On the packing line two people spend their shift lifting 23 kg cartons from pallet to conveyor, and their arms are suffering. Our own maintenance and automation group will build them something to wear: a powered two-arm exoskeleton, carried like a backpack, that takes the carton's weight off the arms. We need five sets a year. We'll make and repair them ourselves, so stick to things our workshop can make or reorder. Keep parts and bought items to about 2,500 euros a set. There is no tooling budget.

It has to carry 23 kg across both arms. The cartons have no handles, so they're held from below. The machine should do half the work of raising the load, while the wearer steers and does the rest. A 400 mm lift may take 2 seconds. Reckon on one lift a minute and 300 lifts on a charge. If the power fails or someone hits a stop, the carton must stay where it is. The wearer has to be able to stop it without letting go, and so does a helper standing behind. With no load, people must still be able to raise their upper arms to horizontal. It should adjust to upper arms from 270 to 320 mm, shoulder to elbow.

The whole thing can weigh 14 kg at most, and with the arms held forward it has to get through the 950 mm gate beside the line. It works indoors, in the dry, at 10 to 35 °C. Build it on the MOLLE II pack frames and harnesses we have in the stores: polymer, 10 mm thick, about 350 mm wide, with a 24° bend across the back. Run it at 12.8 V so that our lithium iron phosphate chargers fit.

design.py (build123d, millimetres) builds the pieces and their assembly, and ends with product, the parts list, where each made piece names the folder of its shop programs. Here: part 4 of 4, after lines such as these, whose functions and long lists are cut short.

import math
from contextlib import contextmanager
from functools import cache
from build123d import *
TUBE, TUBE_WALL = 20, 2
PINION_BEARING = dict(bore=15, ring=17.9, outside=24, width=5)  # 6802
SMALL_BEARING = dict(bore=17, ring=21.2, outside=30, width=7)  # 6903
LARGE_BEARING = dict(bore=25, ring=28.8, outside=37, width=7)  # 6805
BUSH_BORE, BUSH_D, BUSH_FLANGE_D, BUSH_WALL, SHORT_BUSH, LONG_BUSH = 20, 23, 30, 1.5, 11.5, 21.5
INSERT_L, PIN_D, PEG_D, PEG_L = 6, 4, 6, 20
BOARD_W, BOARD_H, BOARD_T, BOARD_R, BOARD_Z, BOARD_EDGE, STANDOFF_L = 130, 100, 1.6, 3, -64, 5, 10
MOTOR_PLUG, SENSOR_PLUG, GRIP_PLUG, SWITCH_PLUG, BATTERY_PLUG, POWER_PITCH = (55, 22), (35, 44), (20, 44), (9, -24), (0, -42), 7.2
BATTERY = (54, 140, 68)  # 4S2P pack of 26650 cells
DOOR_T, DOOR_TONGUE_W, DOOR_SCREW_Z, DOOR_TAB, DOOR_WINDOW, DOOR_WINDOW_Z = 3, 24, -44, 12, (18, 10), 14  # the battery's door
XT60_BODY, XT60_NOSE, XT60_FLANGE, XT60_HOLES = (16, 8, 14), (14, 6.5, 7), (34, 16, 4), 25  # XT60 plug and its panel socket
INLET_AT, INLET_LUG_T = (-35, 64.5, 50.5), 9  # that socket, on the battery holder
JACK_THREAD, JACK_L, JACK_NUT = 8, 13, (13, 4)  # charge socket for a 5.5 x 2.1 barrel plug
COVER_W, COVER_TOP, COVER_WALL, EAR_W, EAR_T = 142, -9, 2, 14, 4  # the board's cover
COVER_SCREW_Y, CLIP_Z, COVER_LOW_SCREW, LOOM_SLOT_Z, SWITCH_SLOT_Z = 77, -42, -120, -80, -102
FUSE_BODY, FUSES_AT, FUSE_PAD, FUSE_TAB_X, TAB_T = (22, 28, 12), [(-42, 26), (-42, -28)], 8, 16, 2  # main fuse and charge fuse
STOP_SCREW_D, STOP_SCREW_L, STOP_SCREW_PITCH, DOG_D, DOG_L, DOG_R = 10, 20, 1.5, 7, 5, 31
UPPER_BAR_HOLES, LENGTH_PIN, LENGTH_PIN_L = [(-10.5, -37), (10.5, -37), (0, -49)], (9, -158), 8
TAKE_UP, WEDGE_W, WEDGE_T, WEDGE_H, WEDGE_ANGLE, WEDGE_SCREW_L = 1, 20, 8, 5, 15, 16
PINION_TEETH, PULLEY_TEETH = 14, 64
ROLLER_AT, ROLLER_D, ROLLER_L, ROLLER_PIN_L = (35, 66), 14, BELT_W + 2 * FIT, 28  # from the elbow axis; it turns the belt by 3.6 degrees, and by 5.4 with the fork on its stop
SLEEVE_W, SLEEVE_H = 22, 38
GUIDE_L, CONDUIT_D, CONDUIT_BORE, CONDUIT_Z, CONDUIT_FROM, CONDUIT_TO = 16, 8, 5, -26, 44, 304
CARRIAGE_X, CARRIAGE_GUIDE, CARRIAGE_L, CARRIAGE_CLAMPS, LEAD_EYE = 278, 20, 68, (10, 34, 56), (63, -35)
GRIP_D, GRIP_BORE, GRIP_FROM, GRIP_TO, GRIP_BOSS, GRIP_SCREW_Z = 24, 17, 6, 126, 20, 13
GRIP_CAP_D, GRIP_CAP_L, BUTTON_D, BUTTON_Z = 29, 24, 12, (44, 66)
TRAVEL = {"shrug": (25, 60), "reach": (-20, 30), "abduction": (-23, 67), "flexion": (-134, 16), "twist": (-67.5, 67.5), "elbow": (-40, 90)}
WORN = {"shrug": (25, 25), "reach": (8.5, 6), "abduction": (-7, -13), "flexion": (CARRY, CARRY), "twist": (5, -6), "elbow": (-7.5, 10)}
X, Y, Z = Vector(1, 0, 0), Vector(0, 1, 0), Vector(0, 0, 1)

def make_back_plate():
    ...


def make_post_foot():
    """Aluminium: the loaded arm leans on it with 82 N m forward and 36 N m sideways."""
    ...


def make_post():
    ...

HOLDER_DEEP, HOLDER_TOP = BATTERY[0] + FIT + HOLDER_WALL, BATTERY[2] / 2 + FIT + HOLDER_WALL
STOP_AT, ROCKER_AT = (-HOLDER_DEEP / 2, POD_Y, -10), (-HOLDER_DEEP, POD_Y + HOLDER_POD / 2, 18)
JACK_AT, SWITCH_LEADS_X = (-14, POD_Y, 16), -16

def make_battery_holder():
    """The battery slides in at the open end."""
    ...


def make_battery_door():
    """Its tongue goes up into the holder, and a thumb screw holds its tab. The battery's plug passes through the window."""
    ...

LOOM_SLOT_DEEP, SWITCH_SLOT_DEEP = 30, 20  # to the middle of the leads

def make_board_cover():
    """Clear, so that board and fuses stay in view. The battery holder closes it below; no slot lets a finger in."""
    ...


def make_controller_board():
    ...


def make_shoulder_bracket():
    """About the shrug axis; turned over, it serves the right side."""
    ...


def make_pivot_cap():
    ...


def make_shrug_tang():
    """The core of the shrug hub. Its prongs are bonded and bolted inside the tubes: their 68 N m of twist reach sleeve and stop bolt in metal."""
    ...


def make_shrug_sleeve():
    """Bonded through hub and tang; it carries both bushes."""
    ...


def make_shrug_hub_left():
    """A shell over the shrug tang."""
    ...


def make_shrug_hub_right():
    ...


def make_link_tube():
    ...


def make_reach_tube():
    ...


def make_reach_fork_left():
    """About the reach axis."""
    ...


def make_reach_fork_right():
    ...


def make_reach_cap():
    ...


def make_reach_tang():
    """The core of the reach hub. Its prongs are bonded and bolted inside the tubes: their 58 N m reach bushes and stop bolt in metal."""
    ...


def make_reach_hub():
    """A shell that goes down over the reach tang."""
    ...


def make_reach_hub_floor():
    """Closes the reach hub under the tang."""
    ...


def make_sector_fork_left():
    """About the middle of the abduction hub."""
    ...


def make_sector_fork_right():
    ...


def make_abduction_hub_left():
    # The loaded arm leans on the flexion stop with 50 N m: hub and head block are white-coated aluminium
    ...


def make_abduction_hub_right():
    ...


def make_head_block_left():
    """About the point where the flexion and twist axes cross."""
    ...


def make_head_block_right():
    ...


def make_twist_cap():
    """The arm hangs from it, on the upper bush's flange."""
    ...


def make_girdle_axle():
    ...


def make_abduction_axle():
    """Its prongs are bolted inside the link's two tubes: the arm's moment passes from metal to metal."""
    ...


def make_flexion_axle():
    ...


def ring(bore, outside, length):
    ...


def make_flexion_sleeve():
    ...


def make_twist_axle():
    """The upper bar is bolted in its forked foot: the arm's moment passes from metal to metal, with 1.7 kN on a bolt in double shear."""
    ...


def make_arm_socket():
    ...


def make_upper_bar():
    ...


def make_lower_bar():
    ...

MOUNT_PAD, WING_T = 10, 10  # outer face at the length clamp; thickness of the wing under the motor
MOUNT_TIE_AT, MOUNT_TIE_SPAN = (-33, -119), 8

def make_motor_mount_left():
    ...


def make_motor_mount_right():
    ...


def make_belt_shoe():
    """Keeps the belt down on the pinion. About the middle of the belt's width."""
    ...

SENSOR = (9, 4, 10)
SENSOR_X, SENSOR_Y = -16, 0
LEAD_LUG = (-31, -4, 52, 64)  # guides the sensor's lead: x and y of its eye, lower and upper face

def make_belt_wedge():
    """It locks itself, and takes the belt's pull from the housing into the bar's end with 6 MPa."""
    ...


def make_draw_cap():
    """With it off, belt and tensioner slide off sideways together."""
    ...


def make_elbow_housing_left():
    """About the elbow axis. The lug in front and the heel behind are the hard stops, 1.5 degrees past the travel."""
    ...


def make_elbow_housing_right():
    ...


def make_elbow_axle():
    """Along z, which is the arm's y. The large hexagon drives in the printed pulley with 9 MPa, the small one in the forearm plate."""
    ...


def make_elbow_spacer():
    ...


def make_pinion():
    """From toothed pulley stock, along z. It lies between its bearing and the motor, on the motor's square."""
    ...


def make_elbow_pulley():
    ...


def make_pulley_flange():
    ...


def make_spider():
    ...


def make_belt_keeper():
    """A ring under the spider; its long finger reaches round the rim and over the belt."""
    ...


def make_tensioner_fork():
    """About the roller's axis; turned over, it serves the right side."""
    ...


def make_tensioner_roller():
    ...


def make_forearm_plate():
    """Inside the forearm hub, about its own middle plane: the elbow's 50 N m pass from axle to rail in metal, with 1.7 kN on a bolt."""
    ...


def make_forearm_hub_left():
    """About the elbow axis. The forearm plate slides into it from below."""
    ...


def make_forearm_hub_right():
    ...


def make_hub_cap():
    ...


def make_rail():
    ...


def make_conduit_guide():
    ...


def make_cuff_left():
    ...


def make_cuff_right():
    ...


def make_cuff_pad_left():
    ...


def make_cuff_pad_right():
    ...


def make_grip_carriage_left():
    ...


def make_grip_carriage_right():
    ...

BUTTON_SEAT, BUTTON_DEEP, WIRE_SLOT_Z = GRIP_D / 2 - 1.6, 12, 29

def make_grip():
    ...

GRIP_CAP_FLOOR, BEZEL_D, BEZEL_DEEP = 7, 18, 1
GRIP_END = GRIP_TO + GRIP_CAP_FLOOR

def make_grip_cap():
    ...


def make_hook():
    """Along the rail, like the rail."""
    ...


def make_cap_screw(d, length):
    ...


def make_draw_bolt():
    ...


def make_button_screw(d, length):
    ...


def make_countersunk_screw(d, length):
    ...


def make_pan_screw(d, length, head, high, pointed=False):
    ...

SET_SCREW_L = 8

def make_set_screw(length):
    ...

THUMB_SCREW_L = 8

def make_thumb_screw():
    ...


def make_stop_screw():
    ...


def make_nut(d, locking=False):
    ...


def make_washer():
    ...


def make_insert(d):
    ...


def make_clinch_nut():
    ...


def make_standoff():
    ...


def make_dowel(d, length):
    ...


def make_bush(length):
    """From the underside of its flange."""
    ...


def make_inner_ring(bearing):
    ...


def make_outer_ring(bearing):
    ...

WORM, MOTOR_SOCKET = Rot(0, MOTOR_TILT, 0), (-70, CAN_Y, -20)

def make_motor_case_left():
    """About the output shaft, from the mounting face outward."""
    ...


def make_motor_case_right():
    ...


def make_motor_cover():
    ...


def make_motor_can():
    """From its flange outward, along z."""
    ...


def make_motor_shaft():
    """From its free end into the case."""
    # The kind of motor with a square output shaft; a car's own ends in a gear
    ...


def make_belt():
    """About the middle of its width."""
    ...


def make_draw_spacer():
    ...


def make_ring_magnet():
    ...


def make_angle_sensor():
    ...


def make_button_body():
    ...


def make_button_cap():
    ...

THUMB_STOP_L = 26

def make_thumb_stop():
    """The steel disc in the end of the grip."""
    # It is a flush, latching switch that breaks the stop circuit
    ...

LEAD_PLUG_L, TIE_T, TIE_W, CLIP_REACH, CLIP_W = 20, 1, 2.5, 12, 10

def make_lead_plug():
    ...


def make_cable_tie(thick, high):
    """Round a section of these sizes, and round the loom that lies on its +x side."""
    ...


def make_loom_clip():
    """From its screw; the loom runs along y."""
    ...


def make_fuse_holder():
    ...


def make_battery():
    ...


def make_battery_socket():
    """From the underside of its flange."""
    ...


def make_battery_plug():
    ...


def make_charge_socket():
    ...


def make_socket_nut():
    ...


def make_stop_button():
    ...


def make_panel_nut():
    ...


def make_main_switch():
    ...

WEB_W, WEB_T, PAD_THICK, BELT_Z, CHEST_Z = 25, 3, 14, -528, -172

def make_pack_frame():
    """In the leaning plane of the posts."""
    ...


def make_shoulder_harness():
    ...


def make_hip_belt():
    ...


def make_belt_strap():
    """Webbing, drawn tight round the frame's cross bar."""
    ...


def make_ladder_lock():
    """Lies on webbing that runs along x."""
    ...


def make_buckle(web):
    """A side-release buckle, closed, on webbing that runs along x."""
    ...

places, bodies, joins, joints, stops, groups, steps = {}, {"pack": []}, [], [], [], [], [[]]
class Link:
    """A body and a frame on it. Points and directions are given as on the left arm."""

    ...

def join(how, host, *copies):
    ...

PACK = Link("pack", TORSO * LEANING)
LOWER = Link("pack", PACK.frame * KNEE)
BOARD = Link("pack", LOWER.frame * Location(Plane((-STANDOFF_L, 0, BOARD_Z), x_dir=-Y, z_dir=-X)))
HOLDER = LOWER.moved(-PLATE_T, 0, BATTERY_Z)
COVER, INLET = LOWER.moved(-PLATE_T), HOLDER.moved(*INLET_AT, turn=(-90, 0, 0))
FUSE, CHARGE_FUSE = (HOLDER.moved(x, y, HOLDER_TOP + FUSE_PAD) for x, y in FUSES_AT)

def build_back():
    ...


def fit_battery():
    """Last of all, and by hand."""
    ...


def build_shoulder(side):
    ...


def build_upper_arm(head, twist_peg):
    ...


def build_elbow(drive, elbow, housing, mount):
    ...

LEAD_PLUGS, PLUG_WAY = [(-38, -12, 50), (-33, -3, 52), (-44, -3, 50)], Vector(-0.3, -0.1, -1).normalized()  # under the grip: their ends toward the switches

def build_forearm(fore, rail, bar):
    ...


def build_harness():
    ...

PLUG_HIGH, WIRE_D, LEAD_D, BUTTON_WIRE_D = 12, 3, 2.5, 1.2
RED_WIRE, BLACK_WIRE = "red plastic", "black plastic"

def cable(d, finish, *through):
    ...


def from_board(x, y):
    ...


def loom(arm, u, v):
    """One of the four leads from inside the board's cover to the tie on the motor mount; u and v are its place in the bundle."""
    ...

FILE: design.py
def arm_cables(arm):
    drive, worm, elbow, rail, carriage, grip = (arm[name] for name in ("drive", "worm", "elbow", "rail", "carriage", "grip"))
    side, step, cables = drive.side, (WIRE_D + 0.4) / 2, []
    cover = Link("pack", COVER.frame, side)
    for k, finish in ((1, RED_WIRE), (-1, BLACK_WIRE)):
        start = [from_board(-side * MOTOR_PLUG[0], MOTOR_PLUG[1] + k * POWER_PITCH / 2), cover.lead((-42 - k * 2, 46, -60), -Z)]
        round_wing = [drive.lead((-48, -11 + k * 2, -138 + k * 2), (-1, -0.2, 0)), drive.lead((-70, -2 + k * 2, -118 - k * 2), (-0.4, 1, 0.7)), drive.lead((-76, 28 + k * 2, -116 + k * 2), (0, 1, -0.7))]
        cables.append(cable(WIRE_D, finish, *start, *loom(arm, k * step, step), *round_wing, worm.lead(Vector(MOTOR_SOCKET) + Y * k * 4, -Z)))
    down = [[drive.lead((-34 - 2 * k, -6 - k, -172), -Z)] for k in (0, 3)]
    start = [from_board(-side * SENSOR_PLUG[0], SENSOR_PLUG[1]), cover.lead((-42, 38, -54), -Z)]
    sensor = [*[elbow.lead((*LEAD_LUG[:2], z), -Z) for z in LEAD_LUG[:1:-1]], elbow.lead((-42, SENSOR_Y, 14), -Z), elbow.lead((SENSOR_X - SENSOR[0], SENSOR_Y, 0), X)]
    cables.append(cable(LEAD_D, "yellow plastic", *start, *loom(arm, step, -step), *down[0], *sensor))

    start = [from_board(-side * GRIP_PLUG[0], GRIP_PLUG[1]), cover.lead((-42, 30, -54), -Z)]
    round_elbow = [elbow.lead((-48, -16, 30), (-0.3, 0, -1)), elbow.lead((-44, -20, -36), (0.6, 0, -1)), rail.lead((4, -4, -42), (1, 0.1, 0.2))]
    conduit = [rail.lead((x, 0, CONDUIT_Z), X) for x in (CONDUIT_FROM - 4, CONDUIT_TO)]
    # The loop from the conduit to the carriage's eye is 100 long; at the ends of the grip's travel they lie 62 apart.
    x, z = LEAD_EYE
    split = carriage.lead((x, -SLEEVE_W / 2 - 1, z), -Y)
    loop = [carriage.lead((x - 24, 2, z - 10), (0.1, 0.2, -1)), carriage.lead((x - 13, 8, z - 32), (1, 0.2, 0)), carriage.lead((x - 1, 9, z - 13), Z), carriage.lead((x, -4, z), -Y)]
    cables.append(cable(WIRE_D, "grey plastic", *start, *loom(arm, -step, -step), *down[1], *round_elbow, *conduit, *loop, split))
    terminals = [*[((BUTTON_SEAT - BUTTON_DEEP, 0, z), X + Z * 2) for z in BUTTON_Z], ((0, 0, GRIP_END - BEZEL_DEEP - THUMB_STOP_L), Z)]
    for k, (point, (end, way)) in enumerate(zip(LEAD_PLUGS, terminals)):
        for pole, finish in ((1, RED_WIRE), (-1, BLACK_WIRE)):
            near, y = Vector(point) + Y * pole * 0.7, pole * 0.7
            cables.append(cable(BUTTON_WIRE_D, finish, split, grip.lead(near + PLUG_WAY * LEAD_PLUG_L, -PLUG_WAY)))
            outside = [grip.lead(near, -PLUG_WAY), grip.lead((-26, 3 * k - 6 + y, 58 + k), (1, 0.4, -0.5)), grip.lead((-GRIP_D / 2, y, WIRE_SLOT_Z + 2 - 2 * k), X)]
            inside = [grip.lead((-3.5 - 1.5 * k, y, z), Z) for z in BUTTON_Z[:k]]
            cables.append(cable(BUTTON_WIRE_D, finish, *outside, *inside, grip.lead(Vector(end) + Y * pole * 2.5, way)))
    return cables


def to_pod(u, v):
    """One of the six thin leads from inside the board's cover into the switch pod; u and v are its place in the bundle."""
    return [COVER.lead((u - SWITCH_SLOT_DEEP, -COVER_W / 2, SWITCH_SLOT_Z + v), -Y), HOLDER.lead((SWITCH_LEADS_X + u - 1, ROCKER_AT[1] - v, HOLDER_TOP), -Z)]


def pack_cables():
    cables, half = [], POWER_PITCH / 2
    (fuse_in, fuse_out), (charge_out, charge_in) = ([fuse.lead((0, k * FUSE_BODY[1] / 2, FUSE_BODY[2] / 2), -Y) for k in (1, -1)] for fuse in (FUSE, CHARGE_FUSE))
    for x, finish in ((-half, RED_WIRE), (half, BLACK_WIRE)):  # the battery's own leads, through the door to its plug
        low, end = INLET_AT[2] - DOOR_WINDOW_Z, XT60_FLANGE[2] + XT60_BODY[2]
        cables.append(cable(4, finish, *[INLET.lead((x, low, z), Z) for z in (BATTERY[1] / 2 - INLET_AT[1], end)], INLET.lead((x, low / 2, end + low / 2), -Y), INLET.lead((x, 0, end), -Z)))
    plus, minus = (INLET.lead((x, 0, -INLET_LUG_T), -Z) for x in (-half, half))
    board_plus, board_minus = (BOARD.lead((x, BATTERY_PLUG[1], BOARD_T + PLUG_HIGH), -Z) for x in (half, -half))
    over_fuse = [HOLDER.lead((-30, 39, 58.5), (-0.1, -1, 0.6)), HOLDER.lead((-34, 19, 63), -Y), HOLDER.lead((-30, 8, 61.5), (1, -1, -0.35))]
    cables += [cable(4, RED_WIRE, plus, fuse_in), cable(4, RED_WIRE, fuse_out, HOLDER.lead((-37, 1, 53), (1, -0.9, 0.5)), board_plus), cable(4, BLACK_WIRE, minus, *over_fuse, board_minus)]

    jack_plus, jack_minus = (HOLDER.lead(Vector(JACK_AT) + Vector(0, JACK_L, z), -Y) for z in (2, -2))
    cables += [cable(WIRE_D, RED_WIRE, fuse_out, charge_out), cable(1.6, RED_WIRE, charge_in, *to_pod(3, 1), jack_plus),
               cable(1.6, BLACK_WIRE, minus, HOLDER.lead((-40, 34, 64), (-0.2, -1, 0.2)), HOLDER.lead((-40, -36, 62), -Y), *to_pod(3, -1), jack_minus)]

    ends = [(Vector(ROCKER_AT) + X * 17.1, -X), (Vector(STOP_AT) + Y * 26, -Y)]
    for k, (end, way) in zip((-1, 1), ends):
        for pole in (-1, 1):
            through = [from_board(k * SWITCH_PLUG[0] + pole * 1.25, SWITCH_PLUG[1]), COVER.lead((k - 38, -36, pole - 96), (0, -1, -0.2)), *to_pod(k, pole)]
            through += [HOLDER.lead((-19, -79 - pole, 6), (-0.3, 0.3, -1))] * (k > 0)
            cables.append(cable(1.6, RED_WIRE if pole > 0 else BLACK_WIRE, *through, HOLDER.lead(end + way.cross(Z) * pole * 3, way)))
    return cables


def copies(piece, shape):
    return [place * shape for place in places[piece]]


def pose(seconds, **angles):
    """An elbow's joint counts upward."""
    turns = {f"{hand} {axis}": (angle - WORN[axis][k]) * (-1 if axis == "elbow" else 1) for k, hand in enumerate(("left", "right")) for axis, angle in angles.items()}
    return {"move": turns, "seconds": seconds}


if __name__ == "__main__":
    build_back()
    arms = []
    for side in (1, -1):
        links, twist_peg = build_shoulder(side)
        drive, elbow, housing, mount, mount_tie = build_upper_arm(links["head"], twist_peg)
        fore, rail, bar, gearing = build_elbow(drive, elbow, housing, mount)
        arms.append(dict(links, drive=drive, elbow=elbow, **gearing, **build_forearm(fore, rail, bar)))
        for tie, host in [*links["ties"], (mount_tie, mount)]:
            join("tie", host, tie)
            steps[0].append({"put": [tie], "in_place": "tied"})
    build_harness()
    fit_battery()

    assembly = Compound(children=[
        *copies("Back plate", make_back_plate()),  # Back plate
        *copies("Post foot", make_post_foot()),  # Post foot
        *copies("Post", make_post()),  # Post
        *copies("Battery holder", make_battery_holder()),  # Battery holder
        *copies("Battery door", make_battery_door()),  # Battery door
        *copies("Board cover", make_board_cover()),  # Board cover
        *copies("Controller board", make_controller_board()),  # Controller board
        *copies("Shoulder bracket", make_shoulder_bracket()),  # Shoulder bracket
        *copies("Pivot cap", make_pivot_cap()),  # Pivot cap
        *copies("Shrug hub left", make_shrug_hub_left()),  # Shrug hub left
        *copies("Shrug hub right", make_shrug_hub_right()),  # Shrug hub right
        *copies("Reach fork left", make_reach_fork_left()),  # Reach fork left
        *copies("Reach fork right", make_reach_fork_right()),  # Reach fork right
        *copies("Sector fork left", make_sector_fork_left()),  # Sector fork left
        *copies("Sector fork right", make_sector_fork_right()),  # Sector fork right
        *copies("Abduction hub left", make_abduction_hub_left()),  # Abduction hub left
        *copies("Abduction hub right", make_abduction_hub_right()),  # Abduction hub right
        *copies("Head block left", make_head_block_left()),  # Head block left
        *copies("Head block right", make_head_block_right()),  # Head block right
        *copies("Motor mount left", make_motor_mount_left()),  # Motor mount left
        *copies("Motor mount right", make_motor_mount_right()),  # Motor mount right
        *copies("Elbow housing left", make_elbow_housing_left()),  # Elbow housing left
        *copies("Elbow housing right", make_elbow_housing_right()),  # Elbow housing right
        *copies("Forearm hub left", make_forearm_hub_left()),  # Forearm hub left
        *copies("Forearm hub right", make_forearm_hub_right()),  # Forearm hub right
        *copies("Cuff left", make_cuff_left()),  # Cuff left
        *copies("Cuff right", make_cuff_right()),  # Cuff right
        *copies("Grip carriage left", make_grip_carriage_left()),  # Grip carriage left
        *copies("Grip carriage right", make_grip_carriage_right()),  # Grip carriage right
        *copies("Link tube", make_link_tube()),  # Link tube
        *copies("Reach tube", make_reach_tube()),  # Reach tube
        *copies("Reach cap", make_reach_cap()),  # Reach cap
        *copies("Reach hub", make_reach_hub()),  # Reach hub
        *copies("Reach hub floor", make_reach_hub_floor()),  # Reach hub floor
        *copies("Reach tang", make_reach_tang()),  # Reach tang
        *copies("Shrug tang", make_shrug_tang()),  # Shrug tang
        *copies("Shrug sleeve", make_shrug_sleeve()),  # Shrug sleeve
        *copies("Twist cap", make_twist_cap()),  # Twist cap
        *copies("Arm socket", make_arm_socket()),  # Arm socket
        *copies("Girdle axle", make_girdle_axle()),  # Girdle axle
        *copies("Abduction axle", make_abduction_axle()),  # Abduction axle
        *copies("Flexion axle", make_flexion_axle()),  # Flexion axle
        *copies("Twist axle", make_twist_axle()),  # Twist axle
        *copies("Elbow axle", make_elbow_axle()),  # Elbow axle
        *copies("Flexion sleeve", make_flexion_sleeve()),  # Flexion sleeve
        *copies("Elbow spacer", make_elbow_spacer()),  # Elbow spacer
        *copies("Upper bar", make_upper_bar()),  # Upper bar
        *copies("Lower bar", make_lower_bar()),  # Lower bar
        *copies("Rail", make_rail()),  # Rail
        *copies("Forearm plate", make_forearm_plate()),  # Forearm plate
        *copies("Pinion", make_pinion()),  # Pinion
        *copies("Belt shoe", make_belt_shoe()),  # Belt shoe
        *copies("Belt wedge", make_belt_wedge()),  # Belt wedge
        *copies("Draw cap", make_draw_cap()),  # Draw cap
        *copies("Tensioner fork", make_tensioner_fork()),  # Tensioner fork
        *copies("Tensioner roller", make_tensioner_roller()),  # Tensioner roller
        *copies("Elbow pulley", make_elbow_pulley()),  # Elbow pulley
        *copies("Pulley flange", make_pulley_flange()),  # Pulley flange
        *copies("Spider", make_spider()),  # Spider
        *copies("Belt keeper", make_belt_keeper()),  # Belt keeper
        *copies("Hub cap", make_hub_cap()),  # Hub cap
        *copies("Conduit guide", make_conduit_guide()),  # Conduit guide
        *copies("Grip", make_grip()),  # Grip
        *copies("Grip cap", make_grip_cap()),  # Grip cap
        *copies("Hook", make_hook()),  # Hook
        *copies("Cuff pad left", make_cuff_pad_left()),  # Cuff pad left
        *copies("Cuff pad right", make_cuff_pad_right()),  # Cuff pad right
        *copies("Cap screw M3x16", make_cap_screw(3, 16)),  # Cap screw M3x16
        *copies("Cap screw M5x25", make_cap_screw(5, 25)),  # Cap screw M5x25
        *copies("Cap screw M5x30", make_cap_screw(5, 30)),  # Cap screw M5x30
        *copies("Cap screw M5x35", make_cap_screw(5, 35)),  # Cap screw M5x35
        *copies("Stop bolt M3x50", make_cap_screw(3, 50)),  # Stop bolt M3x50
        *copies("Stop bolt M5x70", make_cap_screw(5, 70)),  # Stop bolt M5x70
        *copies("Stop bolt M5x80", make_cap_screw(5, 80)),  # Stop bolt M5x80
        *copies("Button screw M3x8", make_button_screw(3, 8)),  # Button screw M3x8
        *copies("Button screw M3x10", make_button_screw(3, 10)),  # Button screw M3x10
        *copies("Button screw M4x10", make_button_screw(4, 10)),  # Button screw M4x10
        *copies("Button screw M4x12", make_button_screw(4, 12)),  # Button screw M4x12
        *copies("Button screw M4x18", make_button_screw(4, 18)),  # Button screw M4x18
        *copies("Button screw M4x20", make_button_screw(4, 20)),  # Button screw M4x20
        *copies("Button screw M4x25", make_button_screw(4, 25)),  # Button screw M4x25
        *copies("Button screw M4x30", make_button_screw(4, 30)),  # Button screw M4x30
        *copies("Button screw M4x40", make_button_screw(4, 40)),  # Button screw M4x40
        *copies("Countersunk screw M3x10", make_countersunk_screw(3, 10)),  # Countersunk screw M3x10
        *copies("Countersunk screw M4x12", make_countersunk_screw(4, 12)),  # Countersunk screw M4x12
        *copies("Pan screw M4x25", make_pan_screw(4, 25, 8, 3.1)),  # Pan screw M4x25
        *copies("Tapping screw 2.9x9.5", make_pan_screw(2.9, 9.5, 5.5, 2.4, pointed=True)),  # Tapping screw 2.9x9.5
        *copies("Tapping screw 2.9x16", make_pan_screw(2.9, 16, 5.5, 2.4, pointed=True)),  # Tapping screw 2.9x16
        *copies("Tapping screw 2.9x19", make_pan_screw(2.9, 19, 5.5, 2.4, pointed=True)),  # Tapping screw 2.9x19
        *copies("Set screw M4x8", make_set_screw(SET_SCREW_L)),  # Set screw M4x8
        *copies("Set screw M4x16", make_set_screw(WEDGE_SCREW_L)),  # Set screw M4x16
        *copies("Thumb screw", make_thumb_screw()),  # Thumb screw
        *copies("Stop screw", make_stop_screw()),  # Stop screw
        *copies("Nut M4", make_nut(4)),  # Nut M4
        *copies("Lock nut M3", make_nut(3, locking=True)),  # Lock nut M3
        *copies("Lock nut M5", make_nut(5, locking=True)),  # Lock nut M5
        *copies("Washer M5", make_washer()),  # Washer M5
        *copies("Insert M3", make_insert(3)),  # Insert M3
        *copies("Insert M4", make_insert(4)),  # Insert M4
        *copies("Clinch nut M4", make_clinch_nut()),  # Clinch nut M4
        *copies("Standoff M3", make_standoff()),  # Standoff M3
        *copies("Draw bolt", make_draw_bolt()),  # Draw bolt
        *copies("Dowel 4x8", make_dowel(PIN_D, LENGTH_PIN_L)),  # Dowel 4x8
        *copies("Stop peg", make_dowel(PEG_D, PEG_L)),  # Stop peg
        *copies("Roller pin", make_dowel(PIN_D, ROLLER_PIN_L)),  # Roller pin
        *copies("Short bush", make_bush(SHORT_BUSH)),  # Short bush
        *copies("Long bush", make_bush(LONG_BUSH)),  # Long bush
        *copies("Inner ring 6802", make_inner_ring(PINION_BEARING)),  # Inner ring 6802
        *copies("Outer ring 6802", make_outer_ring(PINION_BEARING)),  # Outer ring 6802
        *copies("Inner ring 6903", make_inner_ring(SMALL_BEARING)),  # Inner ring 6903
        *copies("Outer ring 6903", make_outer_ring(SMALL_BEARING)),  # Outer ring 6903
        *copies("Inner ring 6805", make_inner_ring(LARGE_BEARING)),  # Inner ring 6805
        *copies("Outer ring 6805", make_outer_ring(LARGE_BEARING)),  # Outer ring 6805
        *copies("Motor case left", make_motor_case_left()),  # Motor case left
        *copies("Motor cover left", make_motor_cover()),  # Motor cover left
        *copies("Motor can left", make_motor_can()),  # Motor can left
        *copies("Motor shaft left", make_motor_shaft()),  # Motor shaft left
        *copies("Motor case right", make_motor_case_right()),  # Motor case right
        *copies("Motor cover right", make_motor_cover()),  # Motor cover right
        *copies("Motor can right", make_motor_can()),  # Motor can right
        *copies("Motor shaft right", make_motor_shaft()),  # Motor shaft right
        *copies("Belt", make_belt()),  # Belt
        *copies("Draw spacer", make_draw_spacer()),  # Draw spacer
        *copies("Ring magnet", make_ring_magnet()),  # Ring magnet
        *copies("Angle sensor", make_angle_sensor()),  # Angle sensor
        *copies("Red button", make_button_body()),  # Red button
        *copies("Red button cap", make_button_cap()),  # Red button cap
        *copies("Green button", make_button_body()),  # Green button
        *copies("Green button cap", make_button_cap()),  # Green button cap
        *copies("Conduit", ring(CONDUIT_BORE, CONDUIT_D, CONDUIT_TO - CONDUIT_FROM)),  # Conduit
        *copies("Battery", make_battery()),  # Battery
        *copies("Stop button", make_stop_button()),  # Stop button
        *copies("Thumb stop", make_thumb_stop()),  # Thumb stop
        *copies("Fuse holder", make_fuse_holder()),  # Fuse holder
        *copies("Charge fuse", make_fuse_holder()),  # Charge fuse
        *copies("Battery socket", make_battery_socket()),  # Battery socket
        *copies("Battery plug", make_battery_plug()),  # Battery plug
        *copies("Charge socket", make_charge_socket()),  # Charge socket
        *copies("Socket nut", make_socket_nut()),  # Socket nut
        *copies("Loom clip", make_loom_clip()),  # Loom clip
        *copies("Panel nut", make_panel_nut()),  # Panel nut
        *copies("Lead plug", make_lead_plug()),  # Lead plug
        *copies("Post tie", make_cable_tie(TUBE, TUBE)),  # Post tie
        *copies("Link tie", make_cable_tie(TUBE, 2 * TUBE)),  # Link tie
        *copies("Mount tie", make_cable_tie(WING_T, MOUNT_TIE_SPAN)),  # Mount tie
        *copies("Main switch", make_main_switch()),  # Main switch
        *copies("Pack frame", make_pack_frame()),  # Pack frame
        *copies("Shoulder harness", make_shoulder_harness()),  # Shoulder harness
        *copies("Buckle 25", make_buckle(WEB_W)),  # Buckle 25
        *copies("Ladder lock", make_ladder_lock()),  # Ladder lock
        *copies("Hip belt", make_hip_belt()),  # Hip belt
        *copies("Belt strap", make_belt_strap()),  # Belt strap
        *copies("Buckle 50", make_buckle(2 * WEB_W)),  # Buckle 50
    ])

    WHITE = {"material": "PLA", "finish": "#f1eee6 plastic"}
    RED = {"material": "PLA", "finish": "#e0262b plastic"}
    BLACK = {"material": "PLA", "finish": "black plastic"}
    COATED = {"material": "aluminium 6061-T6", "finish": "#f1eee6 paint"}
    ALUMINIUM = {"material": "aluminium 6061-T6", "finish": "aluminium"}
    AXLE_ALLOY = {"material": "aluminium 7075-T6", "finish": "aluminium"}
    ANODISED = {"material": "aluminium 7075-T6", "finish": "#6b6a63 aluminium"}
    MOTOR = "window-lift worm gear motor 12 V 7 A, 85 rpm, 3.6 N m rated, 12 N m and 20 A stalled, self-locking, with thermal protector"
    HARNESS, HIP_BELT = "MOLLE II shoulder straps, padded webbing", "MOLLE II waist belt, padded webbing"
    BUSH = {"finish": "steel", "material": "steel DC01"}
    XT60 = {"bought": "keyed plug and panel socket XT60, 60 A", "finish": "yellow plastic", "material": "PA6"}
    PANEL_THREAD = {"d": 16, "pitch": 1, "from": [0, 0, 0]}
    RATIO, BELT_EFFICIENCY = PULLEY_TEETH / PINION_TEETH, 0.95
    HOOK_KG, MOTOR_SHARE = 23 / 2, 0.5  # it assists: the hooks carry the whole box, and the motors give half of the effort of lifting it

    product = {
        "name": "Two-arm lifting exoskeleton",
        "yearly": 5,
        "pieces": {
            "Back plate": {"folder": "back_plate", "material": "aluminium 5052-H32", "finish": "aluminium"},
            "Post foot": {"folder": "post_foot", **ALUMINIUM},
            "Post": {"folder": "post", **ALUMINIUM},
            "Battery holder": {"folder": "battery_holder", **BLACK},
            "Battery door": {"folder": "battery_door", **BLACK},
            "Board cover": {"folder": "board_cover", "material": "PETG", "finish": "clear"},
            "Controller board": {"folder": "controller_board", "material": "FR4", "finish": "green plastic"},
            "Shoulder bracket": {"folder": "shoulder_bracket", **WHITE},
            "Pivot cap": {"folder": "pivot_cap", **RED},
            "Shrug hub left": {"folder": "shrug_hub_left", **WHITE},
            "Shrug hub right": {"folder": "shrug_hub_right", **WHITE},
            "Reach fork left": {"folder": "reach_fork_left", **WHITE},
            "Reach fork right": {"folder": "reach_fork_right", **WHITE},
            "Sector fork left": {"folder": "sector_fork_left", **WHITE},
            "Sector fork right": {"folder": "sector_fork_right", **WHITE},
            "Abduction hub left": {"folder": "abduction_hub_left", **COATED},
            "Abduction hub right": {"folder": "abduction_hub_right", **COATED},
            "Head block left": {"folder": "head_block_left", **COATED},
            "Head block right": {"folder": "head_block_right", **COATED},
            "Motor mount left": {"folder": "motor_mount_left", "material": "PETG", "finish": "#f1eee6 plastic"},
            "Motor mount right": {"folder": "motor_mount_right", "material": "PETG", "finish": "#f1eee6 plastic"},
            "Elbow housing left": {"folder": "elbow_housing_left", **WHITE},
            "Elbow housing right": {"folder": "elbow_housing_right", **WHITE},
            "Forearm hub left": {"folder": "forearm_hub_left", **WHITE},
            "Forearm hub right": {"folder": "forearm_hub_right", **WHITE},
            "Cuff left": {"folder": "cuff_left", **WHITE},
            "Cuff right": {"folder": "cuff_right", **WHITE},
            "Grip carriage left": {"folder": "grip_carriage_left", **WHITE},
            "Grip carriage right": {"folder": "grip_carriage_right", **WHITE},
            "Link tube": {"folder": "link_tube", **ALUMINIUM},
            "Reach tube": {"folder": "reach_tube", **ALUMINIUM},
            "Reach cap": {"folder": "reach_cap", **WHITE},
            "Reach hub": {"folder": "reach_hub", **WHITE},
            "Reach hub floor": {"folder": "reach_hub_floor", **WHITE},
            "Reach tang": {"folder": "reach_tang", **AXLE_ALLOY},
            "Shrug tang": {"folder": "shrug_tang", **AXLE_ALLOY},
            "Shrug sleeve": {"folder": "shrug_sleeve", **ALUMINIUM},
            "Twist cap": {"folder": "twist_cap", **WHITE},
            "Arm socket": {"folder": "arm_socket", **WHITE},
            "Girdle axle": {"folder": "girdle_axle", **ANODISED},
            "Abduction axle": {"folder": "abduction_axle", **ANODISED},
            "Flexion axle": {"folder": "flexion_axle", **AXLE_ALLOY},
            "Twist axle": {"folder": "twist_axle", **ANODISED},
            "Elbow axle": {"folder": "elbow_axle", **AXLE_ALLOY},
            "Flexion sleeve": {"folder": "flexion_sleeve", **ALUMINIUM},
            "Elbow spacer": {"folder": "elbow_spacer", **ALUMINIUM},
            "Upper bar": {"folder": "upper_bar", **ALUMINIUM},
            "Lower bar": {"folder": "lower_bar", **ALUMINIUM},
            "Rail": {"folder": "rail", **ALUMINIUM},
            "Forearm plate": {"folder": "forearm_plate", **ALUMINIUM},
            "Pinion": {"folder": "pinion", **ALUMINIUM},
            "Belt wedge": {"folder": "belt_wedge", **ALUMINIUM},
            "Draw cap": {"folder": "draw_cap", **WHITE},
            "Belt shoe": {"folder": "belt_shoe", "material": "PETG", "finish": "#e0262b plastic"},
            "Tensioner fork": {"folder": "tensioner_fork", **RED},
            "Tensioner roller": {"folder": "tensioner_roller", "material": "acetal (POM)", "finish": "white plastic"},
            "Elbow pulley": {"folder": "elbow_pulley", **WHITE},
            "Pulley flange": {"folder": "pulley_flange", **WHITE},
            "Spider": {"folder": "spider", **WHITE},
            "Belt keeper": {"folder": "belt_keeper", **WHITE},
            "Hub cap": {"folder": "hub_cap", **WHITE},
            "Conduit guide": {"folder": "conduit_guide", **WHITE},
            "Grip": {"folder": "grip", **WHITE},
            "Grip cap": {"folder": "grip_cap", **WHITE},
            "Hook": {"folder": "hook", **WHITE},
            "Cuff pad left": {"folder": "cuff_pad_left", "material": "foam", "finish": "black foam"},
            "Cuff pad right": {"folder": "cuff_pad_right", "material": "foam", "finish": "black foam"},
            "Cap screw M3x16": {"bought": "ISO4762 M3x16", "finish": "blackened steel"},
            "Cap screw M5x25": {"bought": "ISO4762 M5x25", "finish": "blackened steel"},
            "Cap screw M5x30": {"bought": "ISO4762 M5x30", "finish": "blackened steel"},
            "Cap screw M5x35": {"bought": "ISO4762 M5x35", "finish": "blackened steel"},
            "Stop bolt M3x50": {"bought": "ISO4762 M3x50", "finish": "blackened steel"},
            "Stop bolt M5x70": {"bought": "ISO4762 M5x70", "finish": "blackened steel"},
            "Stop bolt M5x80": {"bought": "ISO4762 M5x80", "finish": "blackened steel"},
            "Button screw M3x8": {"bought": "ISO7380 M3x8", "finish": "blackened steel"},
            "Button screw M3x10": {"bought": "ISO7380 M3x10", "finish": "blackened steel"},
            "Button screw M4x10": {"bought": "ISO7380 M4x10", "finish": "blackened steel"},
            "Button screw M4x12": {"bought": "ISO7380 M4x12", "finish": "blackened steel"},
            "Button screw M4x18": {"bought": "ISO7380 M4x18", "finish": "blackened steel"},
            "Button screw M4x20": {"bought": "ISO7380 M4x20", "finish": "blackened steel"},
            "Button screw M4x25": {"bought": "ISO7380 M4x25", "finish": "blackened steel"},
            "Button screw M4x30": {"bought": "ISO7380 M4x30", "finish": "blackened steel"},
            "Button screw M4x40": {"bought": "ISO7380 M4x40", "finish": "blackened steel"},
            "Countersunk screw M3x10": {"bought": "ISO10642 M3x10", "finish": "blackened steel"},
            "Countersunk screw M4x12": {"bought": "ISO10642 M4x12", "finish": "blackened steel"},
            "Pan screw M4x25": {"bought": "ISO7045 M4x25"},
            "Tapping screw 2.9x9.5": {"bought": "TAPPING 2.9x9.5"},
            "Tapping screw 2.9x16": {"bought": "TAPPING 2.9x16"},
            "Tapping screw 2.9x19": {"bought": "TAPPING 2.9x19"},
            "Set screw M4x8": {"bought": "ISO4026 M4x8", "finish": "blackened steel"},
            "Set screw M4x16": {"bought": "ISO4026 M4x16", "finish": "blackened steel"},
            "Thumb screw": {"bought": "knurled thumb screw DIN 653 M4x8", "finish": "steel", "material": "stainless steel 303", "grams": 6,
                            "threads": [{"male": True, "d": 4, "pitch": 0.7, "from": [0, 0, 0], "to": [0, 0, -THUMB_SCREW_L]}]},
            "Stop screw": {"bought": "dog-point set screw ISO 4028 M10x20, 45H, with locking patch", "finish": "blackened steel", "material": "alloy steel 42CrMo4", "grams": 8,
                           "threads": [{"male": True, "d": STOP_SCREW_D, "pitch": STOP_SCREW_PITCH, "from": [0, 0, 0], "to": [0, 0, DOG_L - STOP_SCREW_L]}]},
            "Nut M4": {"bought": "ISO4032 M4", "finish": "blackened steel"},
            "Lock nut M3": {"bought": "ISO10511 M3"},
            "Lock nut M5": {"bought": "ISO7040 M5"},
            "Washer M5": {"bought": "ISO7089 M5"},
            "Insert M3": {"bought": "INSERT M3x6"},
            "Insert M4": {"bought": "INSERT M4x6"},
            "Clinch nut M4": {"bought": "CLINCH M4"},
            "Standoff M3": {"bought": "STANDOFF M3x10"},
            "Draw bolt": {"bought": "ISO4017 M4x40", "finish": "blackened steel"},
            "Dowel 4x8": {"bought": "ISO2338 4x8"},
            "Stop peg": {"bought": "hardened dowel pin ISO 8734, 6 m6 x 20", "finish": "steel", "material": "bearing steel 100Cr6", "grams": 4.4},
            "Roller pin": {"bought": "pin 4 x 28 for plastics, knurled at one end", "finish": "steel", "material": "stainless steel 303", "grams": 2.8},
            "Short bush": {"bought": "flanged bush ISO 3547, 20 x 23 x 11.5, steel lined with PTFE", "grams": 11, **BUSH},
            "Long bush": {"bought": "flanged bush ISO 3547, 20 x 23 x 21.5, steel lined with PTFE", "grams": 19, **BUSH},
            "Inner ring 6802": {"bought": "BEARING 6802"},
            "Outer ring 6802": {"bought": "BEARING 6802"},
            "Inner ring 6903": {"bought": "BEARING 6903"},
            "Outer ring 6903": {"bought": "BEARING 6903"},
            "Inner ring 6805": {"bought": "BEARING 6805"},
            "Outer ring 6805": {"bought": "BEARING 6805"},
            "Motor case left": {"bought": f"{MOTOR}, left", "finish": "black plastic", "material": "PBT-GF30", "grams": 210},
            "Motor cover left": {"bought": f"{MOTOR}, left", "finish": "zinc steel", "material": "steel DC01", "grams": 25},
            "Motor can left": {"bought": f"{MOTOR}, left", "finish": "#6f7478 paint", "material": "steel DC01", "grams": 330},
            "Motor shaft left": {"bought": f"{MOTOR}, left", "finish": "steel", "material": "steel C45", "grams": 15},
            "Motor case right": {"bought": f"{MOTOR}, right", "finish": "black plastic", "material": "PBT-GF30", "grams": 210},
            "Motor cover right": {"bought": f"{MOTOR}, right", "finish": "zinc steel", "material": "steel DC01", "grams": 25},
            "Motor can right": {"bought": f"{MOTOR}, right", "finish": "#6f7478 paint", "material": "steel DC01", "grams": 330},
            "Motor shaft right": {"bought": f"{MOTOR}, right", "finish": "steel", "material": "steel C45", "grams": 15},
            "Belt": {"bought": "timing belt 485-5MGT-20, polyurethane with aramid cord", "finish": "black rubber", "material": "TPU", "grams": 30},
            "Draw spacer": {"bought": "nylon spacer 4.2 x 8 x 5", "finish": "white plastic", "material": "PA6", "grams": 0.2},
            "Ring magnet": {"bought": "ring magnet 30 x 25 x 4, magnetised across", "finish": "nickel", "grams": 6},
            "Angle sensor": {"bought": "side-shaft magnetic encoder module MA732, 5 V, PWM output", "finish": "black plastic", "grams": 1},

            "Red button": {"bought": "red push button 12 mm, momentary, 24 V 1 A", "finish": "black plastic", "material": "PA6", "grams": 3},
            "Red button cap": {"bought": "red push button 12 mm, momentary, 24 V 1 A", "finish": "#f03a22 plastic", "material": "PA6", "grams": 1},
            "Green button": {"bought": "green push button 12 mm, momentary, 24 V 1 A", "finish": "black plastic", "material": "PA6", "grams": 3},
            "Green button cap": {"bought": "green push button 12 mm, momentary, 24 V 1 A", "finish": "#12904a plastic", "material": "PA6", "grams": 1},
            "Conduit": {"bought": "nylon tube 8 x 5, 254 long", "finish": "white plastic", "material": "PA6", "grams": 9},
            "Battery": {"bought": "LiFePO4 battery 12.8 V 6.6 Ah, 45 A peak, with protection board and thermistor", "finish": "#2a4f9a plastic", "grams": 780},
            "Stop button": {"bought": "emergency stop button 16 mm, latching, normally closed, 24 V 3 A", "finish": "red plastic", "material": "PA6", "grams": 20, "threads": [{"male": True, "to": [0, 0, -12], **PANEL_THREAD}]},
            "Thumb stop": {"bought": "stop switch 16 mm, flush, stainless, latching, normally closed, 24 V 3 A", "finish": "steel", "material": "stainless steel 303", "grams": 14, "threads": [{"male": True, "to": [0, 0, -12], **PANEL_THREAD}]},
            "Fuse holder": {"bought": "sealed in-line holder with mini blade fuse, 32 V 30 A", "finish": "black plastic", "material": "PA6", "grams": 9},
            "Charge fuse": {"bought": "sealed in-line holder with mini blade fuse, 32 V 5 A", "finish": "black plastic", "material": "PA6", "grams": 9},
            "Battery socket": {"grams": 6, **XT60},
            "Battery plug": {"grams": 4, **XT60},
            "Charge socket": {"bought": "JACK 5.5x2.1"},
            "Socket nut": {"bought": "ISO4035 M8x1"},
            "Loom clip": {"bought": "nylon P-clip 8 mm", "finish": "black plastic", "material": "PA6", "grams": 0.6},
            "Panel nut": {"bought": "panel nut M16x1", "finish": "nickel", "material": "brass C360", "grams": 3, "threads": [{"male": False, "to": [0, 0, 3], **PANEL_THREAD}]},
            "Lead plug": {"bought": "two-pole keyed plug and socket JST RCY, 3 A", "finish": "red plastic", "material": "PA6", "grams": 0.6},
            "Post tie": {"bought": "cable tie 2.5 x 150", "finish": "white plastic", "material": "PA6", "grams": 0.4, "flexible": True},
            "Link tie": {"bought": "cable tie 2.5 x 200", "finish": "white plastic", "material": "PA6", "grams": 0.5, "flexible": True},
            "Mount tie": {"bought": "cable tie 2.5 x 100", "finish": "white plastic", "material": "PA6", "grams": 0.3, "flexible": True},
            "Main switch": {"bought": "SWITCH rocker"},
            "Pack frame": {"bought": "MOLLE II pack frame", "finish": "#6b5f3c plastic", "material": "PA6", "grams": 800},
            "Shoulder harness": {"bought": HARNESS, "finish": "#c9ab85 fabric", "material": "foam", "grams": 620},
            "Buckle 25": {"bought": HARNESS, "finish": "#8f8556 plastic", "material": "acetal (POM)", "grams": 11},
            "Ladder lock": {"bought": HARNESS, "finish": "#8f8556 plastic", "material": "acetal (POM)", "grams": 4},
            "Hip belt": {"bought": HIP_BELT, "finish": "#b39a70 fabric", "material": "foam", "grams": 480},
            "Belt strap": {"bought": HIP_BELT, "finish": "#b39a70 fabric", "material": "fabric", "grams": 10},
            "Buckle 50": {"bought": HIP_BELT, "finish": "#8f8556 plastic", "material": "acetal (POM)", "grams": 35},
        },
        "bodies": bodies,
        "joins": joins,
        "joints": joints,
        "stops": stops,
        "couples": [arm["couple"] for arm in arms],
        # Rated and stalled torque, and the speed without load, through the belt. At the payload the elbow turns at 57 deg/s on 11 A, for a second or two.
        # The stalled torque lasts a tenth of a second at most: the controller holds each motor to 15 A (38 N m), and the board drops both relays above 17 A.
        # There is no brake: the worm locks itself. The whole load at rest puts 11 N m on its wheel, less than the motor's own stall.
        "drives": [{"joint": arm["couple"]["drive"], "by": arm["motor"], "rated": round(3.6 * RATIO * BELT_EFFICIENCY, 1), "peak": round(12 * RATIO * BELT_EFFICIENCY), "speed": int(85 * 6 / RATIO)} for arm in arms],
        # With the arms on their carrying stops the motors give half of the elbows' moment, and the wearer the rest, with 76 N at each grip.
        # If the wearer lets go, worms and stops hold elbows, shrug and flexion at rest, but nothing locks reach, abduction and twist. The motors alone cannot raise the whole load.
        "tools": [{"on": arm["hook"], "at": list(arm["rail"].point((435, 0, -11))), "payload_kg": HOOK_KG * MOTOR_SHARE} for arm in arms],
        "carries": [{"on": [arm["hook"]], "newtons": round(HOOK_KG * 9.81)} for arm in arms],
        # Rails: 12.8 V from the battery, 40 A peak, by its XT60 plug outside the cover, which a hand pulls to isolate it, and a 30 A fuse to J1. Each arm has a 15 A fuse, a shunt and a 30 A relay.
        #        14.6 V, 3 A, from a LiFePO4 charger at the charge socket (pin positive), by a 5 A fuse and the 30 A fuse to the battery and its protection board.
        #        12.8 V switched, 0.25 A, by a 1 A resettable fuse and the main switch (J8): controller and relay coils. The gate drivers run on this or on their bridge's supply, whichever is higher.
        #        5 V, 0.06 A, from the controller's regulator: angle sensors and current monitors.
        # Motors: 7 A rated, 20 A stalled; bridges Q2 to Q9 (30 A and more) with gate drivers U1 to U4, plugs J2 and J3 (XT60), red and black 2.5 mm2 cores.
        # Motor currents: monitors U5 and U6, to A4 and A5; their comparators latch and drop the relays without the controller.
        # Angle sensors: J4 and J5, yellow three-core leads, to D2 and D3. Grip buttons: J6 and J7, grey five-core leads, to A0 to A3.
        # Stops: one under each thumb (J6, J7) and one on the back for a helper (J9), in series with both relay coils. They cut the bridges' supply, and the worms hold the elbows at rest: there is no brake coil.
        "cables": pack_cables() + [lead for arm in arms for lead in arm_cables(arm)],
        "order": groups + steps[0],
        "show": [
            pose(1.5, reach=12, abduction=-5, twist=15, elbow=40),
            pose(1, twist=0),
            pose(2, elbow=-28),
            pose(1, elbow=-15),
            pose(1.5, reach=22, abduction=12, twist=25),
            pose(2, shrug=33, flexion=-70, elbow=48),
            {"move": {f"{hand} {axis}": 0 for hand in ("left", "right") for axis in TRAVEL}, "seconds": 2},
        ],
        "stands": False,
        "mounted": ["Pack frame-1"],  # on the wearer's back
        "spec": {"grams": 11900, "volts": 12.8},
    }
